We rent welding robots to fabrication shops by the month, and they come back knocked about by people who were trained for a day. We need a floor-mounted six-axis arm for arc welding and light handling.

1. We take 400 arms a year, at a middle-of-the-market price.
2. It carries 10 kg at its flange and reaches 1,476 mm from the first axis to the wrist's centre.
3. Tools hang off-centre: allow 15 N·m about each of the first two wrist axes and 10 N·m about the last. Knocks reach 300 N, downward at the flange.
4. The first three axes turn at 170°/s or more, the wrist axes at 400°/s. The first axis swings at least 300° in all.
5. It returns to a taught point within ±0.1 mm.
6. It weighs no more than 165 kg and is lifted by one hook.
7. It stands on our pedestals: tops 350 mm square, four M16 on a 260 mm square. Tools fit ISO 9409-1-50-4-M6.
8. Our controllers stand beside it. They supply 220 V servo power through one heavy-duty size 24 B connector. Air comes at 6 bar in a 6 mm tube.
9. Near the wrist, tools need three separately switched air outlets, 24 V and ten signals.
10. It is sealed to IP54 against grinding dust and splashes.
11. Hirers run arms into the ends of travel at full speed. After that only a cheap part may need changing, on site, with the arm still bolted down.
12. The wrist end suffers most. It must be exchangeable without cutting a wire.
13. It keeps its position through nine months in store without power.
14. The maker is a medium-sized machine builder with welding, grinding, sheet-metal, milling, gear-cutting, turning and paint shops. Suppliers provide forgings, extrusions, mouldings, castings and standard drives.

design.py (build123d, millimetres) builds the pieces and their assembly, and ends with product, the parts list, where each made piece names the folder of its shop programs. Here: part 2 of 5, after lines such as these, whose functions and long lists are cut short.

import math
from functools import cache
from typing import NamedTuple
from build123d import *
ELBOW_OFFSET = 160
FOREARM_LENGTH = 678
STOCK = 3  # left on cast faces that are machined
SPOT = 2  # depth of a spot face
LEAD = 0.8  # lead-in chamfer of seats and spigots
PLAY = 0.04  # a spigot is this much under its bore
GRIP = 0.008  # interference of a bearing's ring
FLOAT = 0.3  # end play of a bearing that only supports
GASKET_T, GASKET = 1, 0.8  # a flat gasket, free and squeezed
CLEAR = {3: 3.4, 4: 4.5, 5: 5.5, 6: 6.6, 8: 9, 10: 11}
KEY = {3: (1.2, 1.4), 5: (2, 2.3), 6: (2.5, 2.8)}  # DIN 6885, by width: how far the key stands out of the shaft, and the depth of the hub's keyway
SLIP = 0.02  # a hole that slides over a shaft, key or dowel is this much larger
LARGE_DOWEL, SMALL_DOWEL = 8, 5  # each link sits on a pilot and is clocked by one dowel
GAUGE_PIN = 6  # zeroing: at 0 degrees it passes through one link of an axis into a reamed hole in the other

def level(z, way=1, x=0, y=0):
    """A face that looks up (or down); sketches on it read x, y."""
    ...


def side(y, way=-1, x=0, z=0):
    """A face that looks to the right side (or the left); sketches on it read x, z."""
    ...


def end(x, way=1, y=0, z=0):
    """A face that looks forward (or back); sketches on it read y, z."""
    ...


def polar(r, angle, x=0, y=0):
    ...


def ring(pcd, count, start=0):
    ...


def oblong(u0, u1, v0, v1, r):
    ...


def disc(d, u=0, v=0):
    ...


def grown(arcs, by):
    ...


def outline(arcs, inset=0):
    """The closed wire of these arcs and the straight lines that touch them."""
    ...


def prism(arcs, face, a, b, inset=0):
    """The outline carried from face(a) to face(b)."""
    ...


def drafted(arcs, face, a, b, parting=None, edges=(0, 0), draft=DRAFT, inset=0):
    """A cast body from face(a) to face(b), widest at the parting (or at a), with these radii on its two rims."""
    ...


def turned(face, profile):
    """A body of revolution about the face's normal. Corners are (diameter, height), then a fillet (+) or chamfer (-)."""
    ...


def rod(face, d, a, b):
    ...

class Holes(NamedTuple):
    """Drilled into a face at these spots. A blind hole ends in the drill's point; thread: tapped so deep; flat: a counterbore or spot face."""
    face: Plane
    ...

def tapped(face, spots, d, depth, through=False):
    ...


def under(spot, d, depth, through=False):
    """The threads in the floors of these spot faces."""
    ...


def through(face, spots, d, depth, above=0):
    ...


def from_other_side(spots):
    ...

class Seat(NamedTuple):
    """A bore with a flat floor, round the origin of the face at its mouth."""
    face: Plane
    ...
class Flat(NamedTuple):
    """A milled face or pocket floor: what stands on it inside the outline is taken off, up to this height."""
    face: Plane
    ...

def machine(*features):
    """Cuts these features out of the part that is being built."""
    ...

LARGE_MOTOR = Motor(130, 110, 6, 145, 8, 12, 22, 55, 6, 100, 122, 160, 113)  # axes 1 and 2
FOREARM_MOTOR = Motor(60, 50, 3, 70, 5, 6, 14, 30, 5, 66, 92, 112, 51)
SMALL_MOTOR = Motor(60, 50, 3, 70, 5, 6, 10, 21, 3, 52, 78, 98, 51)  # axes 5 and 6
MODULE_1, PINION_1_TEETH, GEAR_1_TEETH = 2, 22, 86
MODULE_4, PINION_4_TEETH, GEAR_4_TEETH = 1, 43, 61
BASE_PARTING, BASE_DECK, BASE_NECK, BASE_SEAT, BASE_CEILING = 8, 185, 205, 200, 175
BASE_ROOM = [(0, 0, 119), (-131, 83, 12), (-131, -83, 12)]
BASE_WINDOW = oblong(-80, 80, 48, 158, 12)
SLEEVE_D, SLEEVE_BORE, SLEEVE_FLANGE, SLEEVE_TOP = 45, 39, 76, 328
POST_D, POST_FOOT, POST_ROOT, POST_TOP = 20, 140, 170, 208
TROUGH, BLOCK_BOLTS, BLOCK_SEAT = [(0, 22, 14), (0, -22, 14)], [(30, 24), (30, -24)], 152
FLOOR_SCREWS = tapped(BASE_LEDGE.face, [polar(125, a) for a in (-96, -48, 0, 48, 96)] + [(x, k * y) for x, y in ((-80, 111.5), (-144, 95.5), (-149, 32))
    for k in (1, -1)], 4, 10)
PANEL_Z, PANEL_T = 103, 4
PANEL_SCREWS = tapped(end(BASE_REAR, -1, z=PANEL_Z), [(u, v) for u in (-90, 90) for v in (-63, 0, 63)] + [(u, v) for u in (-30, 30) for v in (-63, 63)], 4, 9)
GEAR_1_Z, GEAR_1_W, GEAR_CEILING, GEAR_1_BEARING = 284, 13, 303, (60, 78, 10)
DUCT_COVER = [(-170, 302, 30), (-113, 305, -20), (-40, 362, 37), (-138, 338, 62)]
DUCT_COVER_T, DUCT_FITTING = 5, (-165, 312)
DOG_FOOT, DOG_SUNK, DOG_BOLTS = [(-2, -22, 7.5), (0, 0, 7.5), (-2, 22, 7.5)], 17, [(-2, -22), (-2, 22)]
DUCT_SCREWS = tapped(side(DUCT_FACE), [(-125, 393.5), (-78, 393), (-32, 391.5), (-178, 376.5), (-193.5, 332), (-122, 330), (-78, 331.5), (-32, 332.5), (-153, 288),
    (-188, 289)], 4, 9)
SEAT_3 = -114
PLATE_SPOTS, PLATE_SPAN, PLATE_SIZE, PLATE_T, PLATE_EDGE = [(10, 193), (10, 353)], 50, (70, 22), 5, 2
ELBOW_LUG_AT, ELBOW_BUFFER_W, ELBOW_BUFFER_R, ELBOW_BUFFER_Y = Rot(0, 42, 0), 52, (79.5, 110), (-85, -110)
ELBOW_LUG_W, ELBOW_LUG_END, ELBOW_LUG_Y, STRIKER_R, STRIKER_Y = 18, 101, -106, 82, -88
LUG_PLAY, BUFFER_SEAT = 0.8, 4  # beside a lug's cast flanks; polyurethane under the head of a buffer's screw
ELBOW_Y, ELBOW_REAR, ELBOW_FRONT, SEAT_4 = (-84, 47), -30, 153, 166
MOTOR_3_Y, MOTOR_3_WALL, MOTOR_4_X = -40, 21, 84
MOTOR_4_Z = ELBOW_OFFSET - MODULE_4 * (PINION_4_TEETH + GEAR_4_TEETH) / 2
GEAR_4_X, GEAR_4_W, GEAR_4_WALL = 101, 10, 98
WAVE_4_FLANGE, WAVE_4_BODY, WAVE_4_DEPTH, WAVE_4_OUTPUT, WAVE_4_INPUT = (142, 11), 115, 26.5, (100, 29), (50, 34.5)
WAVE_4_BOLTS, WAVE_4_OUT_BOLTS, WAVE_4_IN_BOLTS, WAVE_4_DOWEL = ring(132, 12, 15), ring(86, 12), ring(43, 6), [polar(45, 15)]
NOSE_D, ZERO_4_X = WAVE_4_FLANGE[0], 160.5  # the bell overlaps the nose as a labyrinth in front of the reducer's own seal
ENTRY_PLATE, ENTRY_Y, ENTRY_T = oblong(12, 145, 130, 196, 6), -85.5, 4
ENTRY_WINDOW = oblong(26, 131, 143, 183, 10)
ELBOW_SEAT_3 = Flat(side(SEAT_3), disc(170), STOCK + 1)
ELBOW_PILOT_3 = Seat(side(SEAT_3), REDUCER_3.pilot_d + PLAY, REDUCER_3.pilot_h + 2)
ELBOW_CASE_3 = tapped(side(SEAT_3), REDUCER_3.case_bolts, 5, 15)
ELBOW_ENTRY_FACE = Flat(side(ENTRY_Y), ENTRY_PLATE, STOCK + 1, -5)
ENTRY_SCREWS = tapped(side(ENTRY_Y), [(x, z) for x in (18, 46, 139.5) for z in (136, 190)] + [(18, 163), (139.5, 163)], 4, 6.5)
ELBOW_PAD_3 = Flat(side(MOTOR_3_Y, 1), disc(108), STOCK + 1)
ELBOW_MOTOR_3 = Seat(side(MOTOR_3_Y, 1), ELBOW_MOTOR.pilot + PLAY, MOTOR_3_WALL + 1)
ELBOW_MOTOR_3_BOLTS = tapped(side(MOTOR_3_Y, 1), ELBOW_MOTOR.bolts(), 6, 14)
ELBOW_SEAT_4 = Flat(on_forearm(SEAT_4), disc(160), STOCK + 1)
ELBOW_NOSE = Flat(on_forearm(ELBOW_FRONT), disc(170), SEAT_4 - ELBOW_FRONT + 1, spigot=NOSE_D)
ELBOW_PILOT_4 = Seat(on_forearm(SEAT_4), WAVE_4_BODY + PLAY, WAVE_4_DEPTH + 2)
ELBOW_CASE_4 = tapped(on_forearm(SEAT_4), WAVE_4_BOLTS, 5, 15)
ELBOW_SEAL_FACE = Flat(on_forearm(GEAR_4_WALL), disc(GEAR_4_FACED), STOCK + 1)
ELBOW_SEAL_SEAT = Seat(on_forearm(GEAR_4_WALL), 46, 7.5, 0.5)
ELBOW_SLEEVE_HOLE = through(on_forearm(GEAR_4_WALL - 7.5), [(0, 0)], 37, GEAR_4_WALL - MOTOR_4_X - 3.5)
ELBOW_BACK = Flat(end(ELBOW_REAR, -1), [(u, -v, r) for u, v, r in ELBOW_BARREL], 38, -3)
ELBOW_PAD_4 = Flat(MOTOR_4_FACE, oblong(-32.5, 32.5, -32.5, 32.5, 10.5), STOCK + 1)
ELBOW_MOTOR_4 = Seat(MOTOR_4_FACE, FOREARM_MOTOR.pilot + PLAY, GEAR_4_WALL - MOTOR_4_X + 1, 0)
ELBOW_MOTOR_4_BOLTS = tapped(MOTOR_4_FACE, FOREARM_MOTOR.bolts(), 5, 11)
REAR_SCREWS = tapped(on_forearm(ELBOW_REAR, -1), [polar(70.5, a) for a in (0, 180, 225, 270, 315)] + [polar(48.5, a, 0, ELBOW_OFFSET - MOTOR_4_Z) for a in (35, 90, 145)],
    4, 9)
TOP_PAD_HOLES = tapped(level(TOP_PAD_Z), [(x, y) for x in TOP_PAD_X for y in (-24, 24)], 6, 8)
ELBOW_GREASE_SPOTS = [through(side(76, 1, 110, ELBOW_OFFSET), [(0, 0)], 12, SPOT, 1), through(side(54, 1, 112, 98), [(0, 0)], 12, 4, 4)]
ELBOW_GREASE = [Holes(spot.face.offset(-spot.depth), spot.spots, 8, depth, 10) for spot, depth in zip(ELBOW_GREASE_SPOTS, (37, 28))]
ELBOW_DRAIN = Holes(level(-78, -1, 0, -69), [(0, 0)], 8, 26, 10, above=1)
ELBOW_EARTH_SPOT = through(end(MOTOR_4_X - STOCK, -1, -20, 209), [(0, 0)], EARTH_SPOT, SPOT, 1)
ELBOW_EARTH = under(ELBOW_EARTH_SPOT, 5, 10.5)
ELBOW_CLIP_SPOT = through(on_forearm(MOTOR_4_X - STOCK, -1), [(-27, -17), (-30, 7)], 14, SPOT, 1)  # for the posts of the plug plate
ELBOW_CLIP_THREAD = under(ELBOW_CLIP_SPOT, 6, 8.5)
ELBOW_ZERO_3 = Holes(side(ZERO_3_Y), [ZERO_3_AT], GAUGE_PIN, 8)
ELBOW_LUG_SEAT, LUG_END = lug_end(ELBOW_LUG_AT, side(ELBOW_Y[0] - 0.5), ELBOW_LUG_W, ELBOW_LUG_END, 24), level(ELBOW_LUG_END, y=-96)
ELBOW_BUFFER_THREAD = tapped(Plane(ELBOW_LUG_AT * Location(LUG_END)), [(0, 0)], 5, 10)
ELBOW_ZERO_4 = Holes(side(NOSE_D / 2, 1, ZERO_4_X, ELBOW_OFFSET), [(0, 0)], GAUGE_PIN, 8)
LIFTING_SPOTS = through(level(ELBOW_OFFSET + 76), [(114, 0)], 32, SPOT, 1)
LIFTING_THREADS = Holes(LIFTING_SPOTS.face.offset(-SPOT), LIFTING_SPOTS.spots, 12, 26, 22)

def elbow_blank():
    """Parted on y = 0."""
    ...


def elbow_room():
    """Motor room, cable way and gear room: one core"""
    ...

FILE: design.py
@cache
def elbow_bore():
    """Reducer and motor pockets of axis 3: one core"""
    return turned(side(0, 1), [(0, SEAT_3 - STOCK - 1), (107, SEAT_3 - STOCK - 1), (107, MOTOR_3_Y - MOTOR_3_WALL, 4), (64, MOTOR_3_Y - MOTOR_3_WALL),
        (64, MOTOR_3_Y + STOCK), (114, MOTOR_3_Y + STOCK, 2), (114, 56), (0, 56)])


def make_elbow_housing():
    with BuildPart() as elbow:
        add(elbow_blank())
        add([elbow_room(), elbow_bore()], mode=Mode.SUBTRACT)
        machine(ELBOW_SEAT_3, ELBOW_PILOT_3, ELBOW_CASE_3, ELBOW_ENTRY_FACE, ENTRY_SCREWS, ELBOW_PAD_3, ELBOW_MOTOR_3, ELBOW_MOTOR_3_BOLTS)
        machine(ELBOW_SEAT_4, ELBOW_NOSE, ELBOW_PILOT_4, ELBOW_CASE_4, ELBOW_SEAL_FACE, ELBOW_SEAL_SEAT, ELBOW_SLEEVE_HOLE)
        machine(ELBOW_BACK, ELBOW_PAD_4, ELBOW_MOTOR_4, ELBOW_MOTOR_4_BOLTS, REAR_SCREWS, TOP_PAD_HOLES, ELBOW_EARTH_SPOT, ELBOW_EARTH)
        machine(*ELBOW_GREASE_SPOTS, *ELBOW_GREASE, ELBOW_DRAIN, ELBOW_CLIP_SPOT, ELBOW_CLIP_THREAD, ELBOW_ZERO_3, ELBOW_ZERO_4, LIFTING_SPOTS, LIFTING_THREADS)
        machine(ELBOW_LUG_SEAT, ELBOW_BUFFER_THREAD)
    return elbow.part


ELBOW_BUFFER, ELBOW_BUFFER_EDGE = oblong(-ELBOW_BUFFER_W / 2, ELBOW_BUFFER_W / 2, 68, ELBOW_BUFFER_R[1], 4), 2
ELBOW_BUFFER_POCKET = Flat(side(ELBOW_LUG_Y - LUG_PLAY, 1), oblong(-ELBOW_LUG_W / 2 - LUG_PLAY, ELBOW_LUG_W / 2 + LUG_PLAY, -ELBOW_LUG_END, -70, 2.6),
    ELBOW_BUFFER_Y[0] - ELBOW_LUG_Y + LUG_PLAY)
ELBOW_BUFFER_HOLLOW = Flat(side(ELBOW_BUFFER_Y[1], 1), disc(2 * ELBOW_BUFFER_R[0]), ELBOW_BUFFER_Y[0] - ELBOW_BUFFER_Y[1])
ELBOW_BUFFER_SEAT = through(LUG_END.offset(ELBOW_BUFFER_R[1] - ELBOW_LUG_END), [(0, 0)], 10, ELBOW_BUFFER_R[1] - ELBOW_LUG_END - BUFFER_SEAT)
ELBOW_BUFFER_HOLE = through(LUG_END.offset(BUFFER_SEAT), [(0, 0)], CLEAR[5], BUFFER_SEAT)


def make_elbow_buffer():
    with BuildPart() as buffer:
        add(prism(ELBOW_BUFFER, side, *ELBOW_BUFFER_Y))
        fillet(buffer.edges().group_by(Axis.Y)[0], ELBOW_BUFFER_EDGE)
        machine(ELBOW_BUFFER_POCKET, ELBOW_BUFFER_HOLLOW, ELBOW_BUFFER_SEAT, ELBOW_BUFFER_HOLE)
    return buffer.part


# the fitting stands nearly square to the elbow, so that the conduit clears the upper arm when axis 3 folds right back
HOOD_BASE, HOOD_X, HOOD_H, HOOD_SLOPE, HOOD_WALL = oblong(54, 135, 137, 189, 4), 109, 26, 8, 7
HOOD_MOUTH = oblong(60, 130, 142, 184, 3)
HOOD_FACE = Plane(Pos(HOOD_X, ENTRY_Y - ENTRY_T - HOOD_H, 163) * Rot(0, 0, -HOOD_SLOPE) * Location(side(0)))
ENTRY_SOLE = Flat(side(ENTRY_Y, 1), [(x, -z, r) for x, z, r in ENTRY_PLATE[::-1]], STOCK, -5)
HOOD_SPOT = through(HOOD_FACE, [(0, 0)], 46, 1.5)
HOOD_THREAD = under(HOOD_SPOT, 36, HOOD_WALL - HOOD_SPOT.depth, True)
ENTRY_HOLES = through(side(ENTRY_Y - ENTRY_T), ENTRY_SCREWS.spots, CLEAR[4], ENTRY_T)


@cache
def entry_blank():
    face = ENTRY_Y - ENTRY_T
    with BuildPart() as blank:
        add(drafted(ENTRY_PLATE, side, ENTRY_Y + 2, face, edges=(0, 1)))
        add(Solid.make_loft([side(face) * outline(HOOD_BASE), HOOD_FACE * outline(oblong(-24, 24, -24.5, 24.5, 4))], ruled=True))
    return blank.part


def entry_room():
    return Solid.make_loft([side(ENTRY_Y + 3) * outline(HOOD_MOUTH), HOOD_FACE.offset(-HOOD_WALL) * outline(oblong(-19, 18.5, -19.5, 19.5, 3))], ruled=True)


def make_entry_box():
    with BuildPart() as box:
        add(entry_blank())
        add(entry_room(), mode=Mode.SUBTRACT)
        machine(ENTRY_SOLE, HOOD_SPOT, HOOD_THREAD, ENTRY_HOLES)
    return box.part


# ---------------------------------------------------------------- forearm tube, about its own axis
BELL_D, BELL_X, BELL_BORE, TUBE_D, TUBE_BORE, TUBE_END = 152, (155, 224), NOSE_D + 2, 94, 76, 338
HUB_D, HUB_X, FORK_SPIGOT, TUBE_WAY, TUBE_WEB = 136, (193, 210), 52, 40, 326
HUB_BOLTS, FORK_BOLTS, FORK_DOWEL = ring(122, 6), ring(63, 6, 30), [(31.5, 0)]
TUBE_OUTSIDE = [(BELL_D, BELL_X[0], -0.5), (BELL_D, BELL_X[1], 2), (TUBE_D, BELL_X[1], 6), (TUBE_D, TUBE_END, -0.5), (FORK_SPIGOT - PLAY, TUBE_END),
    (FORK_SPIGOT - PLAY, TUBE_END + 3, -LEAD)]
TUBE_INSIDE = [(HUB_D + PLAY, HUB_X[1]), (HUB_D + PLAY, HUB_X[0] - 2, -LEAD), (BELL_BORE, HUB_X[0] - 2), (BELL_BORE, BELL_X[0], -0.5)]
TUBE_CORE = [(TUBE_WAY, TUBE_WEB - SPOT), (TUBE_BORE, TUBE_WEB - SPOT)]
TUBE_HOLES = through(end(BELL_X[1]), HUB_BOLTS, CLEAR[8], BELL_X[1] - HUB_X[1])
TUBE_SPOTS = through(end(TUBE_WEB - SPOT, -1), FORK_BOLTS, 11, SPOT)
TUBE_FORK_HOLES = through(end(TUBE_WEB, -1), FORK_BOLTS, CLEAR[6], TUBE_END - TUBE_WEB)
TUBE_DOWELS = [Holes(end(HUB_X[1], -1), from_other_side(WAVE_4_DOWEL), SMALL_DOWEL + SLIP, 8), Holes(end(TUBE_END), FORK_DOWEL, SMALL_DOWEL + SLIP, 7)]
TUBE_ZERO = through(side(BELL_D / 2, 1, ZERO_4_X), [(0, 0)], GAUGE_PIN, (BELL_D - BELL_BORE) / 2 + 0.2)


def make_forearm_tube():
    with BuildPart() as tube:
        add(turned(end(0), [*TUBE_OUTSIDE, (TUBE_WAY, TUBE_END + 3), *TUBE_CORE, (TUBE_BORE, HUB_X[1]), *TUBE_INSIDE]))
        machine(TUBE_HOLES, TUBE_SPOTS, TUBE_FORK_HOLES, *TUBE_DOWELS, TUBE_ZERO)
    return tube.part


# ---------------------------------------------------------------- fork, covers and wrist, about the wrist's centre
FORK_REAR, FORK_Y, SLOT_Y, SLOT_X = TUBE_END - FOREARM_LENGTH, 54, 42, (-68, -129)
FORK_SIDE = [(2, 0, 53), (-95, -443.5, 500), (-205, -443.5, 500), (-310, 33, 14), (-310, -33, 14), (-205, 443.5, 500), (-95, 443.5, 500)]
MOTOR_BAY = [(-91, 0, 8), (-132, 41, 8), (-218, -251, 300), (-300, 29, 10), (-300, -29, 10), (-218, 251, 300), (-132, -41, 8)]
BELT_PITCH, BELT_W, PULLEY_TEETH, BELT_5_TEETH, BELT_6_TEETH = 3, 9, 40, 150, 205
MOTOR_5_X, MOTOR_6_X = (-(teeth - PULLEY_TEETH) * BELT_PITCH / 2 for teeth in (BELT_5_TEETH, BELT_6_TEETH))
LEDGE_Y, MOTOR_PLATE_T, PULLEY_Y, PULLEY_L = 46, 6, 55.7, 12.7
MOTOR_PLATE_BOLTS = [(u, v) for u in (-20, 20) for v in (-37.5, 37.5)]
# Reducer 5 is an ultra-flat unit, 70 x 29.7, sold without an input shaft. Its plate and shaft are made; the shaft's bearings sit in that plate and in the wrist body.
SEAT_5, OUTPUT_5, WAVE_5_FLANGE, WAVE_5_BODY, WAVE_5_L, WAVE_5_OUTPUT = -49, -22.5, 86, 70, 29.7, 56
# The belt's two runs pass between the heads of the plate's screws
WAVE_5_BOLTS, WAVE_5_OUT_BOLTS, WAVE_5_DOWEL, BACK_5 = ring(80, 8), ring(36, 6, 30), [(-18, 0)], OUTPUT_5 - WAVE_5_L
INPUT_BEARING = (10, 19, 5)
ZERO_5_AT = (46.5, -35.5)
SUPPORT_BEARING, SUPPORT_Y = (50, 65, 7), 44
COVER_T, COVER_WALL, COVER_SEAT = 17.5, 3, 10
COVER_ROOM = [(0, 0, 43.5), (-281, 33, 10.5), (-281, -33, 10.5)]
COVER_BOLTS = [(50, 0)] + [(x, k * z) for x, z in ((10, 47.5), (-71, 51.5), (-152, 51.5), (-233, 51), (-311, 39)) for k in (1, -1)]

FORK_FACES = [Flat(side(k * FORK_Y, k), FORK_SIDE, 6, -12) for k in (-1, 1)]
FORK_LEDGES = [Flat(side(k * LEDGE_Y, k), oblong(-290, -122, -44.5, 44.5, 10.5), FORK_Y - LEDGE_Y + 1) for k in (-1, 1)]
FORK_COVER_SCREWS = [tapped(side(k * FORK_Y, k), COVER_BOLTS, 4, 7) for k in (-1, 1)]
FORK_PLATE_SCREWS = [tapped(side(k * LEDGE_Y, k, x), MOTOR_PLATE_BOLTS, 4, 9, True) for k, x in ((-1, MOTOR_5_X), (1, MOTOR_6_X))]
FORK_RECESS_5 = Seat(side(-FORK_Y), WAVE_5_FLANGE + 1, FORK_Y + SEAT_5, 0.5)
FORK_PILOT_5 = Seat(side(SEAT_5), WAVE_5_BODY + PLAY, -SEAT_5 - SLOT_Y + 0.5, 0)
FORK_RING_SEAT = Seat(side(SEAT_5), WAVE_5_BODY + 3, 2.7, 0.3)  # for an O-ring round the reducer
FORK_CASE_5 = tapped(side(SEAT_5), WAVE_5_BOLTS, 3, -SEAT_5 - SLOT_Y + 0.5, True)
RETAINER_Y = SUPPORT_Y + SUPPORT_BEARING[2]
FORK_RECESS_6 = Seat(side(FORK_Y, 1), WAVE_5_FLANGE + 1, FORK_Y - RETAINER_Y, 0.5)
FORK_BEARING_SEAT = Seat(side(RETAINER_Y, 1), SUPPORT_BEARING[1], SUPPORT_BEARING[2], 0.5)
FORK_BEARING_LIP = Seat(side(SUPPORT_Y, 1), 61, SUPPORT_Y - SLOT_Y + 0.5, 0)
RETAINER_SCREWS = tapped(side(RETAINER_Y, 1), ring(78, 4, 45), 3, RETAINER_Y - SLOT_Y, True)
FORK_BACK = Flat(end(FORK_REAR, -1), disc(104), STOCK + 2)
FORK_PILOT = Seat(end(FORK_REAR, -1), FORK_SPIGOT, 4, 0.5)
GRIP_DISC_T = 3
FORK_GRIP_SEAT = Seat(FORK_PILOT.face.offset(-FORK_PILOT.depth), 44, 2 * GRIP_DISC_T, 0.5)
FORK_TUBE_SCREWS = tapped(end(FORK_REAR, -1), FORK_BOLTS, 6, 15)
AIR_SPOTS = through(level(56.5), [(-206, y) for y in (-16, 0, 16)], 12, SPOT, 1)
AIR_OUTLETS = under(AIR_SPOTS, 8, 7, True)._replace(fine=0.75)
FORK_EARTH = tapped(side(-LEDGE_Y), [(-262, 38)], 5, 9, True)
FORK_DOWEL_HOLE = Holes(end(FORK_REAR, -1), FORK_DOWEL, SMALL_DOWEL, 6.5)
FORK_ZERO = through(side(-FORK_Y), [ZERO_5_AT], GAUGE_PIN, FORK_Y - SLOT_Y)
IO_SPOT = through(level(56), [(-232, -24)], 21, SPOT, 1)  # the tool's socket
IO_THREAD = under(IO_SPOT, 16, 7, True)


@cache
def fork_blank():
    """Parted on z = 0."""
    with BuildPart() as blank:
        add(drafted(oblong(-325, 70, -FORK_Y - 3.5, FORK_Y + 3.5, 3), level, -60, 60, 0, draft=1.2))
        add(prism(FORK_SIDE, side, -70, 70, -0.01) + prism([FORK_SIDE[0], (*ZERO_5_AT, 6)], side, -70, 0, 0.05), mode=Mode.INTERSECT)
        neck = [(-318, oblong(-53, 53, -45, 45, 14)), (-331, oblong(-49, 49, -46.5, 46.5, 38)), (FORK_REAR, oblong(-47.2, 47.2, -47.2, 47.2, 46.5)),
            (FORK_REAR - 4, oblong(-47.2, 47.2, -47.2, 47.2, 46.5))]
        add(Solid.make_loft([end(x) * outline(arcs) for x, arcs in neck], ruled=True) & drafted(oblong(FORK_REAR - 4, -300, -60, 60, 3), level, -60, 60, 0))
        add(Solid.make_loft([level(z) * outline(oblong(x, 90, -y, y, 4))
            for z, x, y in ((-60, SLOT_X[1], SLOT_Y + 1.3), (0, SLOT_X[0], SLOT_Y), (60, SLOT_X[1], SLOT_Y + 1.3))], ruled=True), mode=Mode.SUBTRACT)
    return blank.part


@cache
def fork_room():
    """Motor bay, its two windows and the cable way: one core"""
    with BuildPart() as room:
        add(drafted(MOTOR_BAY, side, -38, 38, 0, (4, 4), 1))
        add(prism(oblong(-294, -129, -33, 33, 6), side, -FORK_Y - 5, FORK_Y + 5))
        add(rod(end(0), TUBE_WAY, FORK_REAR - 5, -300))
    return room.part


def make_fork():
    with BuildPart() as fork:
        add(fork_blank())
        add(fork_room(), mode=Mode.SUBTRACT)
        machine(*FORK_FACES, *FORK_LEDGES, FORK_RECESS_5, FORK_PILOT_5, FORK_RECESS_6, FORK_BEARING_SEAT, FORK_BEARING_LIP, FORK_BACK, FORK_PILOT, FORK_GRIP_SEAT)
        machine(*FORK_COVER_SCREWS, *FORK_PLATE_SCREWS, RETAINER_SCREWS, FORK_TUBE_SCREWS, AIR_SPOTS, AIR_OUTLETS, FORK_EARTH)
        machine(FORK_RING_SEAT, FORK_CASE_5, FORK_DOWEL_HOLE, FORK_ZERO, IO_SPOT, IO_THREAD)
    return fork.part


COVER_EDGE = 3
COVER_POCKET = Flat(level(COVER_T - COVER_WALL, -1), COVER_ROOM, COVER_T - COVER_WALL)
COVER_NOTCHES = through(level(COVER_T), COVER_BOLTS, 8, COVER_T - COVER_SEAT)
COVER_HOLES = through(level(COVER_SEAT), COVER_BOLTS, CLEAR[4], COVER_SEAT)


def make_side_cover():
    with BuildPart() as cover:
        extrude(Face(outline(FORK_SIDE)), COVER_T)
        fillet(cover.edges().group_by(Axis.Z)[-1], COVER_EDGE)
        machine(COVER_POCKET, COVER_NOTCHES, COVER_HOLES)
    return cover.part


WRIST_Y, WRIST_R, SEAT_6, WRIST_FRONT, WRIST_CLIP = 40.5, 44, 52, 42, 99
WRIST_SIDE = [(0, 0, WRIST_R), (SEAT_6 - 1, 1 - WRIST_FRONT, 1), (SEAT_6 - 1, WRIST_FRONT - 1, 1)]
CARTRIDGE_Y, CARTRIDGE_BOLTS = (27, 50.5), ring(42, 6)
WAVE_6_PILOT, WAVE_6_PLATE, WAVE_6_RING, WAVE_6_OUTPUT = (60, 11), 11, (76, 29), (64, 32)
WAVE_6_BOLTS = [polar(43, a + k) for a in (45, 135, 225, 315) for k in (-12, 12)]
TOOL_PCD = 50  # ISO 9409-1-50-4-M6
WAVE_6_OUT_BOLTS, WAVE_6_DOWEL = ring(TOOL_PCD, 8, 22.5), [(0, -TOOL_PCD / 2)]
WRIST_CORNERS = Flat(end(SEAT_6 - 26), disc(140), 27, spigot=WRIST_CLIP)
WRIST_POCKET_5 = Seat(side(-WRIST_Y), WAVE_5_BODY + 2, WRIST_Y + OUTPUT_5 - 1.5, 0.5)
WRIST_PILOT_5 = Seat(side(OUTPUT_5 - 1.5), WAVE_5_OUTPUT + PLAY, 1.5, 0.5)
WRIST_CARTRIDGE_SEAT = Seat(side(WRIST_Y, 1), SUPPORT_BEARING[0] + 0.1, WRIST_Y - CARTRIDGE_Y[0])  # wide: the fork's bearing centres the cartridge before it is screwed tight
WRIST_GEAR_ROOM = Seat(side(CARTRIDGE_Y[0], 1), 35, CARTRIDGE_Y[0] + 14, 0)
WRIST_CARTRIDGE_SCREWS = tapped(side(CARTRIDGE_Y[0], 1), CARTRIDGE_BOLTS, 3, 7.5)
WRIST_COUNTERBORES = through(side(-14, 1), WAVE_5_OUT_BOLTS, 9.5, 4, WRIST_GEAR_ROOM.depth)  # they run up the room's wall, for the screws and their key
WRIST_HOLES_5 = through(side(-18, 1), WAVE_5_OUT_BOLTS, CLEAR[5], -18 - OUTPUT_5)
WRIST_INPUT_SEAT = Seat(side(OUTPUT_5), INPUT_BEARING[1] + PLAY, INPUT_BEARING[2] + FLOAT, 0.3)
WRIST_INPUT_RELIEF = Seat(WRIST_INPUT_SEAT.face.offset(-WRIST_INPUT_SEAT.depth), 17, 0.7, 0)  # only the 6800's outer ring meets the seat's floor
WRIST_PILOT_6 = Seat(end(SEAT_6), WAVE_6_PILOT[0] + PLAY, WAVE_6_PILOT[1] + 0.5)

WRIST_GEAR_WAY = Seat(end(SEAT_6 - WAVE_6_PILOT[1] - 0.5), 29, 34, 0)
WRIST_CASE_6 = tapped(end(SEAT_6), WAVE_6_BOLTS, 4, 10)
WRIST_GREASE = [tapped(level(k * WRIST_R, k), [(0, 0)], 8, 25, True) for k in (-1, 1)]  # in below, and out on top
WRIST_DOWEL = Holes(side(OUTPUT_5), WAVE_5_DOWEL, SMALL_DOWEL, 6.5)
WRIST_ZERO = Holes(side(-WRIST_Y), [ZERO_5_AT], GAUGE_PIN, 12)


def make_wrist_body():
    with BuildPart() as wrist:
        add(prism(WRIST_SIDE, side, -WRIST_Y, WRIST_Y))
        machine(WRIST_CORNERS, WRIST_POCKET_5, WRIST_PILOT_5, WRIST_INPUT_SEAT, WRIST_INPUT_RELIEF, WRIST_CARTRIDGE_SEAT, WRIST_GEAR_ROOM, WRIST_PILOT_6, WRIST_GEAR_WAY)
        machine(WRIST_CARTRIDGE_SCREWS, WRIST_COUNTERBORES, WRIST_HOLES_5, WRIST_CASE_6, *WRIST_GREASE, WRIST_DOWEL, WRIST_ZERO)
    return wrist.part


TOOL_D, TOOL_T, TOOL_SPIGOT, TOOL_REGISTER, TOOL_BORE = 77, 19, (63, 9), (31.5, 6.5), 18  # ISO 9409-1-50-4-M6: outside 63 h8, register 31.5 H7 and 6 deep or more, dowel 6 H7
TOOL_OUTSIDE = [(TOOL_D, 0, -0.5), (TOOL_D, TOOL_T - TOOL_SPIGOT[1], -1), (TOOL_SPIGOT[0], TOOL_T - TOOL_SPIGOT[1]), (TOOL_SPIGOT[0], TOOL_T, -1)]
TOOL_FRONT = [(TOOL_REGISTER[0], TOOL_T, -0.5), (TOOL_REGISTER[0], TOOL_T - TOOL_REGISTER[1]), (TOOL_BORE, TOOL_T - TOOL_REGISTER[1])]
TOOL_BACK = [(TOOL_BORE, 2), (WAVE_6_OUTPUT[0] + PLAY, 2), (WAVE_6_OUTPUT[0] + PLAY, 0, -0.5)]
TOOL_COUNTERBORES = through(level(TOOL_T), WAVE_6_OUT_BOLTS, 7.5, 6.5)
TOOL_HOLES = through(level(TOOL_T - 6.5), WAVE_6_OUT_BOLTS, CLEAR[4], TOOL_T - 8.5)
TOOL_THREADS = tapped(level(TOOL_T), ring(TOOL_PCD, 4, 45), 6, 10)
TOOL_DOWEL = Holes(level(TOOL_T), [(0, TOOL_PCD / 2)], 6, 9)
TOOL_CLOCKING = Holes(level(2, -1), from_other_side(WAVE_6_DOWEL), SMALL_DOWEL, 6.5)
# zeroing of axis 6: a gauge key of 8 lies in this slot and in that of the reducer's bearing ring
TOOL_ZERO_SLOT = Flat(end(3 - TOOL_D / 2, -1, z=TOOL_T / 2), oblong(-4, 4, -20, 20, 3.2), 4)


def make_tool_flange():
    with BuildPart() as flange:
        add(turned(Plane.XY, [*TOOL_OUTSIDE, *TOOL_FRONT, *TOOL_BACK]))
        machine(TOOL_COUNTERBORES, TOOL_HOLES, TOOL_THREADS, TOOL_DOWEL, TOOL_CLOCKING, TOOL_ZERO_SLOT)
    return flange.part


# ---------------------------------------------------------------- gears and turned pieces
BACKLASH = {MODULE_1: 0.02, MODULE_4: 0.05}  # of each gear, times the module: on axis 1 the pair's play is 0.04 mm at full reach


def spur_outline(module, teeth):
    """Involute teeth of 20 degrees, the first one on +x."""
    pitch = module * teeth / 2
    base, root, tip = pitch * math.cos(math.radians(20)), pitch - 1.25 * module, pitch + module
    involute = lambda r: math.tan(math.acos(base / r)) - math.acos(base / r)
    half = lambda r: math.degrees((math.pi / 2 - BACKLASH[module]) / teeth + involute(pitch) - involute(max(r, base)))
    flank = [root, (root + tip) / 2, tip]
    edges = []
    for k in range(teeth):
        a, step = 360 * k / teeth, 360 / teeth
        up, down = [polar(r, a - half(r)) for r in flank], [polar(r, a + half(r)) for r in flank[::-1]]
        edges += [Edge.make_three_point_arc(*up), Edge.make_line(up[2], down[0]), Edge.make_three_point_arc(*down),
            Edge.make_line(down[2], polar(root, a + step - half(root)))]
    return Face(Wire(edges))


def cut_teeth(module, teeth, z, width):
    add(rod(Plane.XY, module * (teeth + 4), z, z + width) - Solid.extrude(Pos(0, 0, z - 1) * spur_outline(module, teeth), (0, 0, width + 2)), mode=Mode.SUBTRACT)


def cut_keyway(m, start, length):
    """Along z, on the +x side of a bore for this motor's shaft."""
    add(Solid.make_box(m.shaft / 2 + KEY[m.key][1], m.key + SLIP, length, Plane((0, -(m.key + SLIP) / 2, start))), mode=Mode.SUBTRACT)


def key_top(m):
    return m.shaft / 2 + KEY[m.key][0]


GEAR_1_JOURNAL, GEAR_1_HUB, GEAR_1_BORE = GEAR_1_BEARING[0] + GRIP, (88, 3), 48
GEAR_1_BOLTS = ring(76, 6)
GEAR_1_D, GEAR_1_SHOULDER = MODULE_1 * (GEAR_1_TEETH + 2), GEAR_CEILING - GEAR_1_Z
GEAR_1_HOLES = through(level(GEAR_1_W), GEAR_1_BOLTS, CLEAR[5], GEAR_1_W - GEAR_1_HUB[1])
GEAR_1_FRONT = [(GEAR_1_D, GEAR_1_W), (64, GEAR_1_W, 0.8), (64, GEAR_1_SHOULDER), (GEAR_1_JOURNAL, GEAR_1_SHOULDER), (GEAR_1_JOURNAL, GEAR_1_SHOULDER + 9.5, -LEAD)]
GEAR_1_BACK = [(GEAR_1_BORE, GEAR_1_HUB[1]), (GEAR_1_HUB[0] + PLAY, GEAR_1_HUB[1]), (GEAR_1_HUB[0] + PLAY, 0, -0.5)]


def make_centre_gear():
    with BuildPart() as gear:
        add(turned(Plane.XY, [(GEAR_1_D + 1, 0), (GEAR_1_D + 1, GEAR_1_W), *GEAR_1_FRONT[1:], (GEAR_1_BORE, GEAR_1_SHOULDER + 9.5), *GEAR_1_BACK]))
        cut_teeth(MODULE_1, GEAR_1_TEETH, 0, GEAR_1_W)
        machine(GEAR_1_HOLES)
    return gear.part


PINION_1_W, PINION_1_HUB, PINION_1_L = 14, 38, 70
PINION_1_SET = [tapped(Plane((PINION_1_HUB / 2, 0, z), (0, 1, 0), (1, 0, 0)), [(0, 0)], 6, 7, True) for z in (40, 58)]
PINION_1_D, PINION_1_BORE = MODULE_1 * (PINION_1_TEETH + 2), LARGE_MOTOR.shaft + 0.02


def make_pinion_1():
    d = PINION_1_D + 1
    with BuildPart() as pinion:
        add(turned(Plane.XY, [(d, 0), (d, PINION_1_W), (PINION_1_HUB, PINION_1_W, 1), (PINION_1_HUB, PINION_1_L, -0.5), (PINION_1_BORE, PINION_1_L, -0.5),
            (PINION_1_BORE, 0)]))
        cut_teeth(MODULE_1, PINION_1_TEETH, 0, PINION_1_W)
        cut_keyway(LARGE_MOTOR, 0, PINION_1_L)
        machine(*PINION_1_SET)
    return pinion.part


GEAR_4_L, GEAR_4_HUB, SLEEVE_4_D, SLEEVE_4_BORE = SEAT_4 - WAVE_4_INPUT[1] - GEAR_4_X, 56, 34, 29
GEAR_4_HOLES = through(level(GEAR_4_L - 6, -1), WAVE_4_IN_BOLTS, CLEAR[3], 6)
GEAR_4_FRONT = [(WAVE_4_INPUT[0] + PLAY, GEAR_4_L + 3, -0.5), (WAVE_4_INPUT[0] + PLAY, GEAR_4_L), (SLEEVE_4_D + 2, GEAR_4_L)]
GEAR_4_BACK = [(SLEEVE_4_D + 2, GEAR_4_L - 6), (50, GEAR_4_L - 6, 0.5), (50, 0, -0.5)]


def make_gear_4():
    d = MODULE_4 * (GEAR_4_TEETH + 2) + 1
    with BuildPart() as gear:
        add(turned(Plane.XY, [(d, 0), (d, GEAR_4_W), (GEAR_4_HUB, GEAR_4_W, 1), (GEAR_4_HUB, GEAR_4_L + 3, -0.5), *GEAR_4_FRONT, *GEAR_4_BACK]))
        cut_teeth(MODULE_4, GEAR_4_TEETH, 0, GEAR_4_W)
        machine(GEAR_4_HOLES)
    return gear.part


PINION_4_HUB = (28, 13)
PINION_4_SET = tapped(Plane((PINION_4_HUB[0] / 2, 0, -PINION_4_HUB[1] / 2), (0, 1, 0), (1, 0, 0)), [(0, 0)], 4, 6, True)


def make_pinion_4():
    d, bore = MODULE_4 * (PINION_4_TEETH + 2) + 1, FOREARM_MOTOR.shaft + SLIP
    with BuildPart() as pinion:
        add(turned(Plane.XY, [(d, GEAR_4_W), (d, 0), (PINION_4_HUB[0], 0, 1), (PINION_4_HUB[0], -PINION_4_HUB[1], -0.5), (bore, -PINION_4_HUB[1], -0.3),
            (bore, GEAR_4_W)]))
        cut_teeth(MODULE_4, PINION_4_TEETH, 0, GEAR_4_W)
        cut_keyway(FOREARM_MOTOR, -PINION_4_HUB[1], PINION_4_HUB[1] + GEAR_4_W)
        machine(PINION_4_SET)
    return pinion.part


SEAL_LEAD = (3.5, 5)  # DIN 3760: the cone that enters a seal's lip is so much under the shaft, and so long
SLEEVE_1_L = SLEEVE_TOP - BASE_SEAT
SLEEVE_1_RIM = SLEEVE_FLANGE + 0.06
SLEEVE_SUNK = 0.15  # the flange lies so far under the base's seat, so that reducer 1 bears on the base alone
SLEEVE_1 = [(SLEEVE_1_RIM, -3, -0.5), (SLEEVE_1_RIM, -SLEEVE_SUNK), (SLEEVE_D, -SLEEVE_SUNK), (SLEEVE_D, SLEEVE_1_L - SEAL_LEAD[1]), (SLEEVE_D - SEAL_LEAD[0], SLEEVE_1_L),
    (SLEEVE_BORE, SLEEVE_1_L, -0.3), (SLEEVE_BORE, -3, -0.5)]


def make_sleeve_1():
    with BuildPart() as sleeve:
        add(turned(Plane.XY, SLEEVE_1))
    return sleeve.part


OUTPUT_4, SLEEVE_4_L, SLEEVE_4_SEAT = SEAT_4 + WAVE_4_OUTPUT[1], HUB_X[1] - MOTOR_4_X, 36
SLEEVE_4 = [(SLEEVE_4_D - SEAL_LEAD[0], -SLEEVE_4_L), (SLEEVE_4_D, SEAL_LEAD[1] - SLEEVE_4_L), (SLEEVE_4_D, -14), (SLEEVE_4_SEAT + 0.05, -13), (SLEEVE_4_SEAT + 0.05, 0),
    (39, 0), (39, 2), (SLEEVE_4_BORE, 2, -0.5), (SLEEVE_4_BORE, -SLEEVE_4_L)]


def make_sleeve_4():
    with BuildPart() as sleeve:
        add(turned(Plane.XY, SLEEVE_4))
    return sleeve.part


class Liner(NamedTuple):
    """A plastic tube pressed into a sleeve, so that no lead touches steel. Its rounded nose stands on the sleeve's end, at z = 0, and leads it into the seal."""
    sleeve: float
    sleeve_bore: float
    length: float

    def outside(self):
        nose, seat = self.sleeve - SEAL_LEAD[0], self.sleeve_bore + 0.09
        return [(seat, -self.length, -0.4), (seat, 0), (nose, 0), (nose, 5, 0.4)]

    def inside(self):
        return [(self.sleeve_bore - 3, 5, 1.8), (self.sleeve_bore - 3, -self.length, 1)]


LINER_1, LINER_4 = Liner(SLEEVE_D, SLEEVE_BORE, SLEEVE_TOP - BASE_CEILING + 3), Liner(SLEEVE_4_D, SLEEVE_4_BORE, SLEEVE_4_L + 4)


def make_liner(liner):
    with BuildPart() as tube:
        add(turned(Plane.XY, [*liner.outside(), *liner.inside()]))
    return tube.part


HUB_OUTSIDE = [(HUB_D, HUB_X[0], -0.5), (HUB_D, HUB_X[1], -LEAD)]
HUB_FRONT = [(SLEEVE_4_SEAT, HUB_X[1], -0.5)]
HUB_BACK = [(SLEEVE_4_SEAT, OUTPUT_4), (WAVE_4_OUTPUT[0] + PLAY, OUTPUT_4), (WAVE_4_OUTPUT[0] + PLAY, HUB_X[0], -0.5)]
HUB_THREADS = tapped(level(HUB_X[1]), HUB_BOLTS, 8, HUB_X[1] - HUB_X[0], True)
HUB_COUNTERBORES = through(level(HUB_X[1]), WAVE_4_OUT_BOLTS, 9.5, 6)
HUB_HOLES = through(level(HUB_X[1] - 6), WAVE_4_OUT_BOLTS, CLEAR[5], HUB_X[1] - 6 - OUTPUT_4)
HUB_DOWEL = through(level(HUB_X[1]), WAVE_4_DOWEL, SMALL_DOWEL, HUB_X[1] - OUTPUT_4)  # it takes a pin from each side: one for the reducer, one for the tube


def make_forearm_hub():
    with BuildPart() as hub:
        add(turned(Plane.XY, [*HUB_OUTSIDE, *HUB_FRONT, *HUB_BACK]))
        machine(HUB_THREADS, HUB_COUNTERBORES, HUB_HOLES, HUB_DOWEL)
    return hub.part


SHAFT_BEARING, SHAFT_SEAL, SHAFT_SEAL_Y = (10, 22, 6), (10, 19, 7), 41.5  # the seal keeps the mitre gears' grease from the belt
CARTRIDGE_D, CARTRIDGE_SEAT, BEVEL_SHAFT_D = SUPPORT_BEARING[0] + GRIP, SHAFT_BEARING[1] - GRIP, SHAFT_BEARING[0] + GRIP
CARTRIDGE_OUTSIDE = [(CARTRIDGE_D, CARTRIDGE_Y[0], -0.5), (CARTRIDGE_D, WRIST_Y + 0.5), (54, WRIST_Y + 0.5), (54, SUPPORT_Y - FLOAT), (CARTRIDGE_D, SUPPORT_Y - FLOAT),
    (CARTRIDGE_D, CARTRIDGE_Y[1], -0.5)]
CARTRIDGE_FRONT = [(CARTRIDGE_SEAT, CARTRIDGE_Y[1], -0.3), (CARTRIDGE_SEAT, CARTRIDGE_Y[1] - SHAFT_BEARING[2]), (16, CARTRIDGE_Y[1] - SHAFT_BEARING[2])]
CARTRIDGE_BACK = [(16, SHAFT_SEAL_Y), (SHAFT_SEAL[1], SHAFT_SEAL_Y), (SHAFT_SEAL[1], CARTRIDGE_Y[0] + SHAFT_BEARING[2], -0.5),
    (CARTRIDGE_SEAT, CARTRIDGE_Y[0] + SHAFT_BEARING[2]), (CARTRIDGE_SEAT, CARTRIDGE_Y[0], -0.3)]
CARTRIDGE_HOLES = through(level(CARTRIDGE_Y[1]), CARTRIDGE_BOLTS, CLEAR[3], CARTRIDGE_Y[1] - CARTRIDGE_Y[0])


def make_bevel_cartridge():
    with BuildPart() as cartridge:
        add(turned(Plane.XY, [*CARTRIDGE_OUTSIDE, *CARTRIDGE_FRONT, *CARTRIDGE_BACK]))
        machine(CARTRIDGE_HOLES)
    return cartridge.part


BEVEL_SET_Z, SHAFT_ENDS = 20, (10, PULLEY_Y + PULLEY_L)
BEVEL_SHAFT = [(0, SHAFT_ENDS[0]), (BEVEL_SHAFT_D, SHAFT_ENDS[0], -0.8), (BEVEL_SHAFT_D, CARTRIDGE_Y[1]), (13.5, CARTRIDGE_Y[1]), (13.5, PULLEY_Y),
    (BEVEL_SHAFT_D, PULLEY_Y), (BEVEL_SHAFT_D, SHAFT_ENDS[1], -0.5), (0, SHAFT_ENDS[1])]
PARALLEL_KEY_B, PARALLEL_KEY_H, PARALLEL_KEY_L, PARALLEL_KEY_CHAMFER = 3, 3, 10, 0.2  # DIN 6885 A
SMALL_KEY = [(0, k * (PARALLEL_KEY_L - PARALLEL_KEY_B) / 2, PARALLEL_KEY_B / 2) for k in (1, -1)]
BEVEL_KEYSEATS = [Flat(end(key_top(SMALL_MOTOR) - PARALLEL_KEY_H, z=z), SMALL_KEY, PARALLEL_KEY_H) for z in (BEVEL_SET_Z, PULLEY_Y + PULLEY_L / 2)]


def make_bevel_shaft():
    with BuildPart() as shaft:
        add(turned(Plane.XY, BEVEL_SHAFT))
        machine(*BEVEL_KEYSEATS)
    return shaft.part


# Plate and input shaft of reducer 5: the reducer's back is z = 0, and its output looks to +z
INPUT_PLATE_T, INPUT_RIM, INPUT_BOSS = 3, SEAT_5 - BACK_5, 3
WAVE_5_CASE_BOLTS, CAM_BOLTS, CAM_FACE, CAM_BORE, CAM_FLANGE = ring(64, 12, 15), ring(30, 4, 45), 6.5, 20, (37, 3)
INPUT_SEAT = INPUT_BEARING[1] - GRIP
INPUT_PLATE_OUTSIDE = [(WAVE_5_FLANGE, -INPUT_PLATE_T, -0.5), (WAVE_5_FLANGE, INPUT_RIM, -0.3)]
INPUT_PLATE_BORE = [(INPUT_SEAT, INPUT_BOSS, -0.3), (INPUT_SEAT, INPUT_BOSS - INPUT_BEARING[2]), (16, INPUT_BOSS - INPUT_BEARING[2]), (16, -INPUT_PLATE_T)]
INPUT_PLATE_RECESS, INPUT_BOSS_D = Seat(level(INPUT_RIM), WAVE_5_BODY + PLAY, INPUT_RIM, 0.3), 23
INPUT_PLATE_HOLES = through(level(-INPUT_PLATE_T, -1), WAVE_5_BOLTS, CLEAR[3], INPUT_PLATE_T + INPUT_RIM)
INPUT_PLATE_THREADS = tapped(level(0), WAVE_5_CASE_BOLTS, 3, INPUT_PLATE_T, True)


def make_input_plate():
    with BuildPart() as plate_:
        add(turned(Plane.XY, [*INPUT_PLATE_OUTSIDE, (INPUT_PLATE_RECESS.d, INPUT_RIM, -INPUT_PLATE_RECESS.lead), (INPUT_PLATE_RECESS.d, 0), (INPUT_BOSS_D, 0),
            (INPUT_BOSS_D, INPUT_BOSS), *INPUT_PLATE_BORE]))
        machine(INPUT_PLATE_HOLES, INPUT_PLATE_THREADS)
    return plate_.part


INPUT_D, INPUT_ENDS, CAM_BACK = INPUT_BEARING[0] + GRIP, (-SHAFT_ENDS[1] - BACK_5, WAVE_5_L + INPUT_BEARING[2]), CAM_FACE - CAM_FLANGE[1]
INPUT_SHAFT_REAR = [(INPUT_D, INPUT_ENDS[0], -0.5), (INPUT_D, INPUT_BOSS), (12.5, INPUT_BOSS), (12.5, CAM_BACK), (CAM_FLANGE[0], CAM_BACK)]
INPUT_SHAFT_FRONT = [(CAM_FLANGE[0], CAM_FACE), (CAM_BORE - SLIP, CAM_FACE), (CAM_BORE - SLIP, CAM_FACE + 4, -0.5), (12.5, CAM_FACE + 4, 1), (12.5, WAVE_5_L), (INPUT_D, WAVE_5_L),
    (INPUT_D, INPUT_ENDS[1], -0.5)]
INPUT_SHAFT_HOLES = through(level(CAM_BACK, -1), CAM_BOLTS, CLEAR[3], CAM_FLANGE[1])
INPUT_KEYSEAT = Flat(end(key_top(SMALL_MOTOR) - PARALLEL_KEY_H, z=INPUT_ENDS[0] + PULLEY_L / 2), SMALL_KEY, PARALLEL_KEY_H)


def make_input_shaft():
    """Its flange is screwed to the reducer's cam."""
    with BuildPart() as shaft:
        add(turned(Plane.XY, [(0, INPUT_ENDS[0]), *INPUT_SHAFT_REAR, *INPUT_SHAFT_FRONT, (0, INPUT_ENDS[1])]))
        machine(INPUT_SHAFT_HOLES, INPUT_KEYSEAT)
    return shaft.part


DOG_T, DOG_H, DOG_NOSE, STOP_BUFFER_D = 9, 35, 14, POST_D + 5
DOG_STEPS = [Flat(level(DOG_T), oblong(-20, 20, *sorted((k * DOG_NOSE, k * 45)), 6.5), DOG_H) for k in (1, -1)]
# the nose cradles the post's sleeve on 14 x 16 mm, where the drive's 9.8 kN are 44 MPa
DOG_CRADLES = [Flat(level(DOG_SUNK), disc(STOP_BUFFER_D, -1.5, k * (DOG_NOSE + STOP_BUFFER_D) / 2), DOG_H) for k in (1, -1)]
DOG_RELIEF = Flat(level(DOG_SUNK), oblong(-25, -DOG_NOSE / 2, -20, 20, 6.5), DOG_H)  # clears the base's neck
DOG_HOLES = through(level(DOG_T), DOG_BOLTS, CLEAR[8], DOG_T)
POST = [(0, POST_FOOT), (POST_D + 0.03, POST_FOOT, -1), (POST_D + 0.03, POST_TOP, -1), (0, POST_TOP)]


def make_stop_dog():
    """Its foot lies in a pocket of the skirt, whose end takes the blow; the two screws only keep it from tipping."""
    with BuildPart() as dog:
        extrude(Face(outline(DOG_FOOT)), DOG_H)
        machine(*DOG_STEPS, *DOG_CRADLES, DOG_RELIEF, DOG_HOLES)
    return dog.part


def make_stop_post():
    """Left soft, so that it bends and doesn't break."""
    with BuildPart() as post:
        add(turned(Plane.XY, POST))
    return post.part


BLOCK_SOLE, BLOCK_FLANGE, BLOCK_TONGUE = 134, [(0, 22, 14), (0, -22, 14), (31, -26, 10), (31, 26, 10)], grown(TROUGH, -0.05)
STOP_SEAT = Seat(level(POST_ROOT), POST_D, POST_ROOT - POST_FOOT, 0.5)
STOP_PUNCH_HOLE = through(level(POST_FOOT), [(0, 0)], CLEAR[10], POST_FOOT - BLOCK_SOLE)
BLOCK_HOLES = through(level(BLOCK_SOLE, -1), BLOCK_BOLTS, CLEAR[10], BLOCK_SEAT - BLOCK_SOLE)


def make_stop_block():
    """Its tongue fills the trough and takes the blow. A bent post is driven out of it on the bench."""
    with BuildPart() as block:
        add([prism(BLOCK_FLANGE, level, BLOCK_SOLE, BLOCK_SEAT), prism(BLOCK_TONGUE, level, BLOCK_SEAT, POST_ROOT)])
        chamfer(block.faces().sort_by(Axis.Z)[-1].edges(), LEAD)
        machine(STOP_SEAT, STOP_PUNCH_HOLE, BLOCK_HOLES)
    return block.part


# ---------------------------------------------------------------- plates
def plate(arcs, thickness, *features):
    with BuildPart() as sheet:
        extrude(Face(outline(arcs)), thickness)
        machine(*features)
    return sheet.part


PANEL = oblong(-98, 98, -70, 70, 8)
SOCKET_AT, BOARD_AT, AIR_INLET_AT, EARTH_AT = (0, -31), (-8, 25), (68, 10), (68, 36)
SOCKET_BOLTS = [(u, v) for u in (-65, 65) for v in (-16, 16)]  # heavy-duty connector, size 24 B
BOARD_SIZE, BOARD_T, BOARD_BOLTS, STANDOFF = (108, 44), 1.6, [(u, v) for u in (-50, 50) for v in (-18, 18)], 8
CELLS_AT, HOLDER_PEGS = [(-42, 9.5), (-42, -9.5)], [(2.75, 5.995), (49.24, -5.995)]  # holders for one AA cell each, Keystone 2460
BOARD_PLUGS = [(35, 7), (42, 7), (42, -10)]  # J1, J2, J3
HATCH, HATCH_OPENING, HATCH_BOLTS = oblong(-64, 64, -32, 32, 5), oblong(-56, 56, -24, 24, 5), [(u, v) for u in (-59, 59) for v in (-27, 27)]
PANEL_CUTOUTS = [Flat(level(0, 1, *SOCKET_AT), oblong(-56, 56, -17.5, 17.5, 2), PANEL_T), Flat(level(0, 1, *BOARD_AT), HATCH_OPENING, PANEL_T)]
PANEL_HOLES = through(level(PANEL_T), PANEL_SCREWS.spots, CLEAR[4], PANEL_T)
PANEL_SOCKET = tapped(level(PANEL_T, 1, *SOCKET_AT), SOCKET_BOLTS, 4, PANEL_T, True)
PANEL_HATCH = tapped(level(PANEL_T, 1, *BOARD_AT), HATCH_BOLTS, 4, PANEL_T, True)
PANEL_AIR = tapped(level(PANEL_T), [AIR_INLET_AT], 14, PANEL_T, True)
PANEL_EARTH = tapped(level(PANEL_T), [EARTH_AT], 5, PANEL_T, True)
HATCH_HOLES = through(level(PANEL_T), HATCH_BOLTS, CLEAR[4], PANEL_T)
HATCH_BOARD = tapped(level(PANEL_T), BOARD_BOLTS, 3, PANEL_T, True)


def make_connector_panel():
    return plate(PANEL, PANEL_T, *PANEL_CUTOUTS, PANEL_HOLES, PANEL_SOCKET, PANEL_HATCH, PANEL_AIR, PANEL_EARTH)


def make_battery_hatch():
    """It carries the battery board, which comes out with it on slack leads."""
    return plate(HATCH, PANEL_T, HATCH_HOLES, HATCH_BOARD)


def make_battery_board():
    return plate(oblong(-BOARD_SIZE[0] / 2, BOARD_SIZE[0] / 2, -BOARD_SIZE[1] / 2, BOARD_SIZE[1] / 2, 2), BOARD_T, through(level(BOARD_T), BOARD_BOLTS, 3.2, BOARD_T),
                 *[through(level(BOARD_T, 1, *spot), HOLDER_PEGS, 2.64, BOARD_T) for spot in CELLS_AT])


DUCT_COVER_HOLES = through(level(DUCT_COVER_T), DUCT_SCREWS.spots, CLEAR[4], DUCT_COVER_T)
DUCT_COVER_THREAD = tapped(level(DUCT_COVER_T), [DUCT_FITTING], 36, DUCT_COVER_T, True)


def make_duct_cover():
    return plate(DUCT_COVER, DUCT_COVER_T, DUCT_COVER_HOLES, DUCT_COVER_THREAD)


REAR_COVER, REAR_COVER_T, VALVE_Z = [(0, 0, 76), (0, ELBOW_OFFSET - MOTOR_4_Z, 54)], 4, 34
REAR_COVER_HOLES = through(level(REAR_COVER_T), REAR_SCREWS.spots, CLEAR[4], REAR_COVER_T)
REAR_COVER_VALVE = through(level(REAR_COVER_T), [(-13, -VALVE_Z), (13, -VALVE_Z)], CLEAR[4], REAR_COVER_T)
REAR_COVER_GLANDS = tapped(level(REAR_COVER_T), [(43, 14)], 25, REAR_COVER_T, True)
REAR_COVER_EXHAUST = tapped(level(REAR_COVER_T), [(0, -VALVE_Z)], 5, REAR_COVER_T, True)


def make_elbow_cover():
    return plate(REAR_COVER, REAR_COVER_T, REAR_COVER_HOLES, REAR_COVER_VALVE, REAR_COVER_GLANDS, REAR_COVER_EXHAUST)


FLOOR_PLATE, FLOOR_PLATE_T = grown(BASE_ROOM, 12), 2.5
FLOOR_PLATE_HOLES = through(level(FLOOR_PLATE_T), FLOOR_SCREWS.spots, CLEAR[4], FLOOR_PLATE_T)


def make_floor_plate():
    return plate(FLOOR_PLATE, FLOOR_PLATE_T, FLOOR_PLATE_HOLES)


ARM_PLATE = [(k * (PLATE_SIZE[0] - PLATE_SIZE[1]) / 2, 0, PLATE_SIZE[1] / 2) for k in (1, -1)]
ARM_PLATE_COUNTERBORES = through(level(PLATE_T), [(k * PLATE_SPAN / 2, 0) for k in (-1, 1)], 6, 3)
ARM_PLATE_HOLES = through(level(PLATE_T - 3), ARM_PLATE_COUNTERBORES.spots, CLEAR[3], PLATE_T - 3)


def make_arm_plate():
    with BuildPart() as pad:
        extrude(Face(outline(ARM_PLATE)), PLATE_T)
        fillet(pad.edges().group_by(Axis.Z)[-1], PLATE_EDGE)
        machine(ARM_PLATE_COUNTERBORES, ARM_PLATE_HOLES)
    return pad.part


# The wrist's five leads plug into the trunk at a plate in the elbow. The connectors have two rows at a pitch of 3 mm, and pass the forearm's liner
PLUG_PLATE, PLUG_PLATE_T, WRIST_CLIP_AT = [(-12, -17, 7), (-28, 9, 6), (-42, 30, 4), (-65, 30, 4), (-65, -20, 4)], 2, (-12, -17)
SOCKET_H, SOCKET_TAIL, SOCKET_NOSE, PLUG_TAIL = 7, 10, 7, 15
# by lead: poles, and place on the plate
WRIST_PLUGS = {"power 5": (6, (-47, -13)), "power 6": (6, (-47, 24)), "encoder 5": (8, (-62, 19)), "encoder 6": (8, (-47, 5.5)), "tool": (12, (-62, -7))}


def contact_width(poles):
    return 1.5 * poles + 0.8


PLUG_PLATE_HOLES = through(level(PLUG_PLATE_T), [*ELBOW_CLIP_SPOT.spots, WRIST_CLIP_AT], CLEAR[6], PLUG_PLATE_T)
PLUG_PLATE_CUTOUTS = [Flat(level(0, 1, *spot), oblong(-SOCKET_H / 2 - 0.8, SOCKET_H / 2 + 0.8, -contact_width(poles) / 2 - 1.9, contact_width(poles) / 2 + 1.9, 0.5), PLUG_PLATE_T)
    for poles, spot in WRIST_PLUGS.values()]


def make_plug_plate():
    return plate(PLUG_PLATE, PLUG_PLATE_T, PLUG_PLATE_HOLES, *PLUG_PLATE_CUTOUTS)


MOTOR_PLATE = oblong(-34, 34, -44, 44, 6)
MOTOR_PLATE_SLOTS = [Flat(level(0, 1, u, v), [(2, 0, CLEAR[4] / 2), (-2, 0, CLEAR[4] / 2)], MOTOR_PLATE_T) for u, v in MOTOR_PLATE_BOLTS]  # they tension the belt
MOTOR_PLATE_PILOT = through(level(MOTOR_PLATE_T), [(0, 0)], SMALL_MOTOR.pilot + 0.4, MOTOR_PLATE_T)
MOTOR_PLATE_THREADS = tapped(level(MOTOR_PLATE_T), SMALL_MOTOR.bolts(), 5, MOTOR_PLATE_T, True)


def make_motor_plate():
    return plate(MOTOR_PLATE, MOTOR_PLATE_T, *MOTOR_PLATE_SLOTS, MOTOR_PLATE_PILOT, MOTOR_PLATE_THREADS)


RETAINER_T = 2.5
RETAINER_BORE = through(level(RETAINER_T), [(0, 0)], 61, RETAINER_T)
RETAINER_HOLES = through(level(RETAINER_T), RETAINER_SCREWS.spots, CLEAR[3], RETAINER_T)


def make_bearing_retainer():
    return plate(disc(WAVE_5_FLANGE), RETAINER_T, RETAINER_BORE, RETAINER_HOLES)


# ---------------------------------------------------------------- rubber sheet
class Gasket(NamedTuple):
    rim: list
    opening: list
    screws: list

    def cuts(self):
        """The holes for the M4 screws are of ISO 273's fine series, which leaves the most rubber round them."""
        return Flat(level(0), self.opening, GASKET_T), through(level(GASKET_T), self.screws, 4.3, GASKET_T)


FLOOR_GASKET = Gasket(FLOOR_PLATE, BASE_ROOM, FLOOR_SCREWS.spots)
PANEL_GASKET = Gasket(PANEL, [(u, v - PANEL_Z, r) for u, v, r in BASE_WINDOW], PANEL_SCREWS.spots)
HATCH_GASKET = Gasket(HATCH, HATCH_OPENING, HATCH_BOLTS)
DUCT_GASKET = Gasket(DUCT_COVER, grown(DUCT_COVER, -13), DUCT_SCREWS.spots)
ELBOW_GASKET = Gasket(REAR_COVER, grown(REAR_COVER, -11), REAR_SCREWS.spots)
ENTRY_GASKET = Gasket(ENTRY_PLATE, ENTRY_WINDOW, ENTRY_SCREWS.spots)

COVER_GASKET = Gasket(FORK_SIDE, COVER_ROOM, COVER_BOLTS)


def make_gasket(g):
    return plate(g.rim, GASKET_T, *g.cuts())


# round the disc: encoder 5, power 5, three air tubes, tool signals, earth, encoder 6, power 6
GRIP_CIRCLE, GRIP_START = 29, -40
GRIP_DISC, GRIP_SPOTS = disc(FORK_GRIP_SEAT.d + 1), ring(GRIP_CIRCLE, 9, GRIP_START)
GRIP_HOLES = [through(level(GRIP_DISC_T), [spot], d, GRIP_DISC_T) for spot, d in zip(GRIP_SPOTS, (4, 5, 3.5, 3.5, 3.5, 4.5, 2.5, 4, 5))]
GRIP_SLIT = 0.15  # the laser's kerf


def make_grip_disc():
    """Two of them grip the leads where they enter the fork, and seal it. Each lead is pushed in through a slit, which the seat squeezes shut."""
    with BuildPart() as grip:
        add(plate(GRIP_DISC, GRIP_DISC_T, *GRIP_HOLES))
        with BuildSketch():
            with PolarLocations(GRIP_CIRCLE / 2, len(GRIP_SPOTS), GRIP_START):
                Rectangle(GRIP_CIRCLE / 2, GRIP_SLIT, align=(Align.MIN, Align.CENTER))
        extrude(amount=GRIP_DISC_T, mode=Mode.SUBTRACT)
    return grip.part
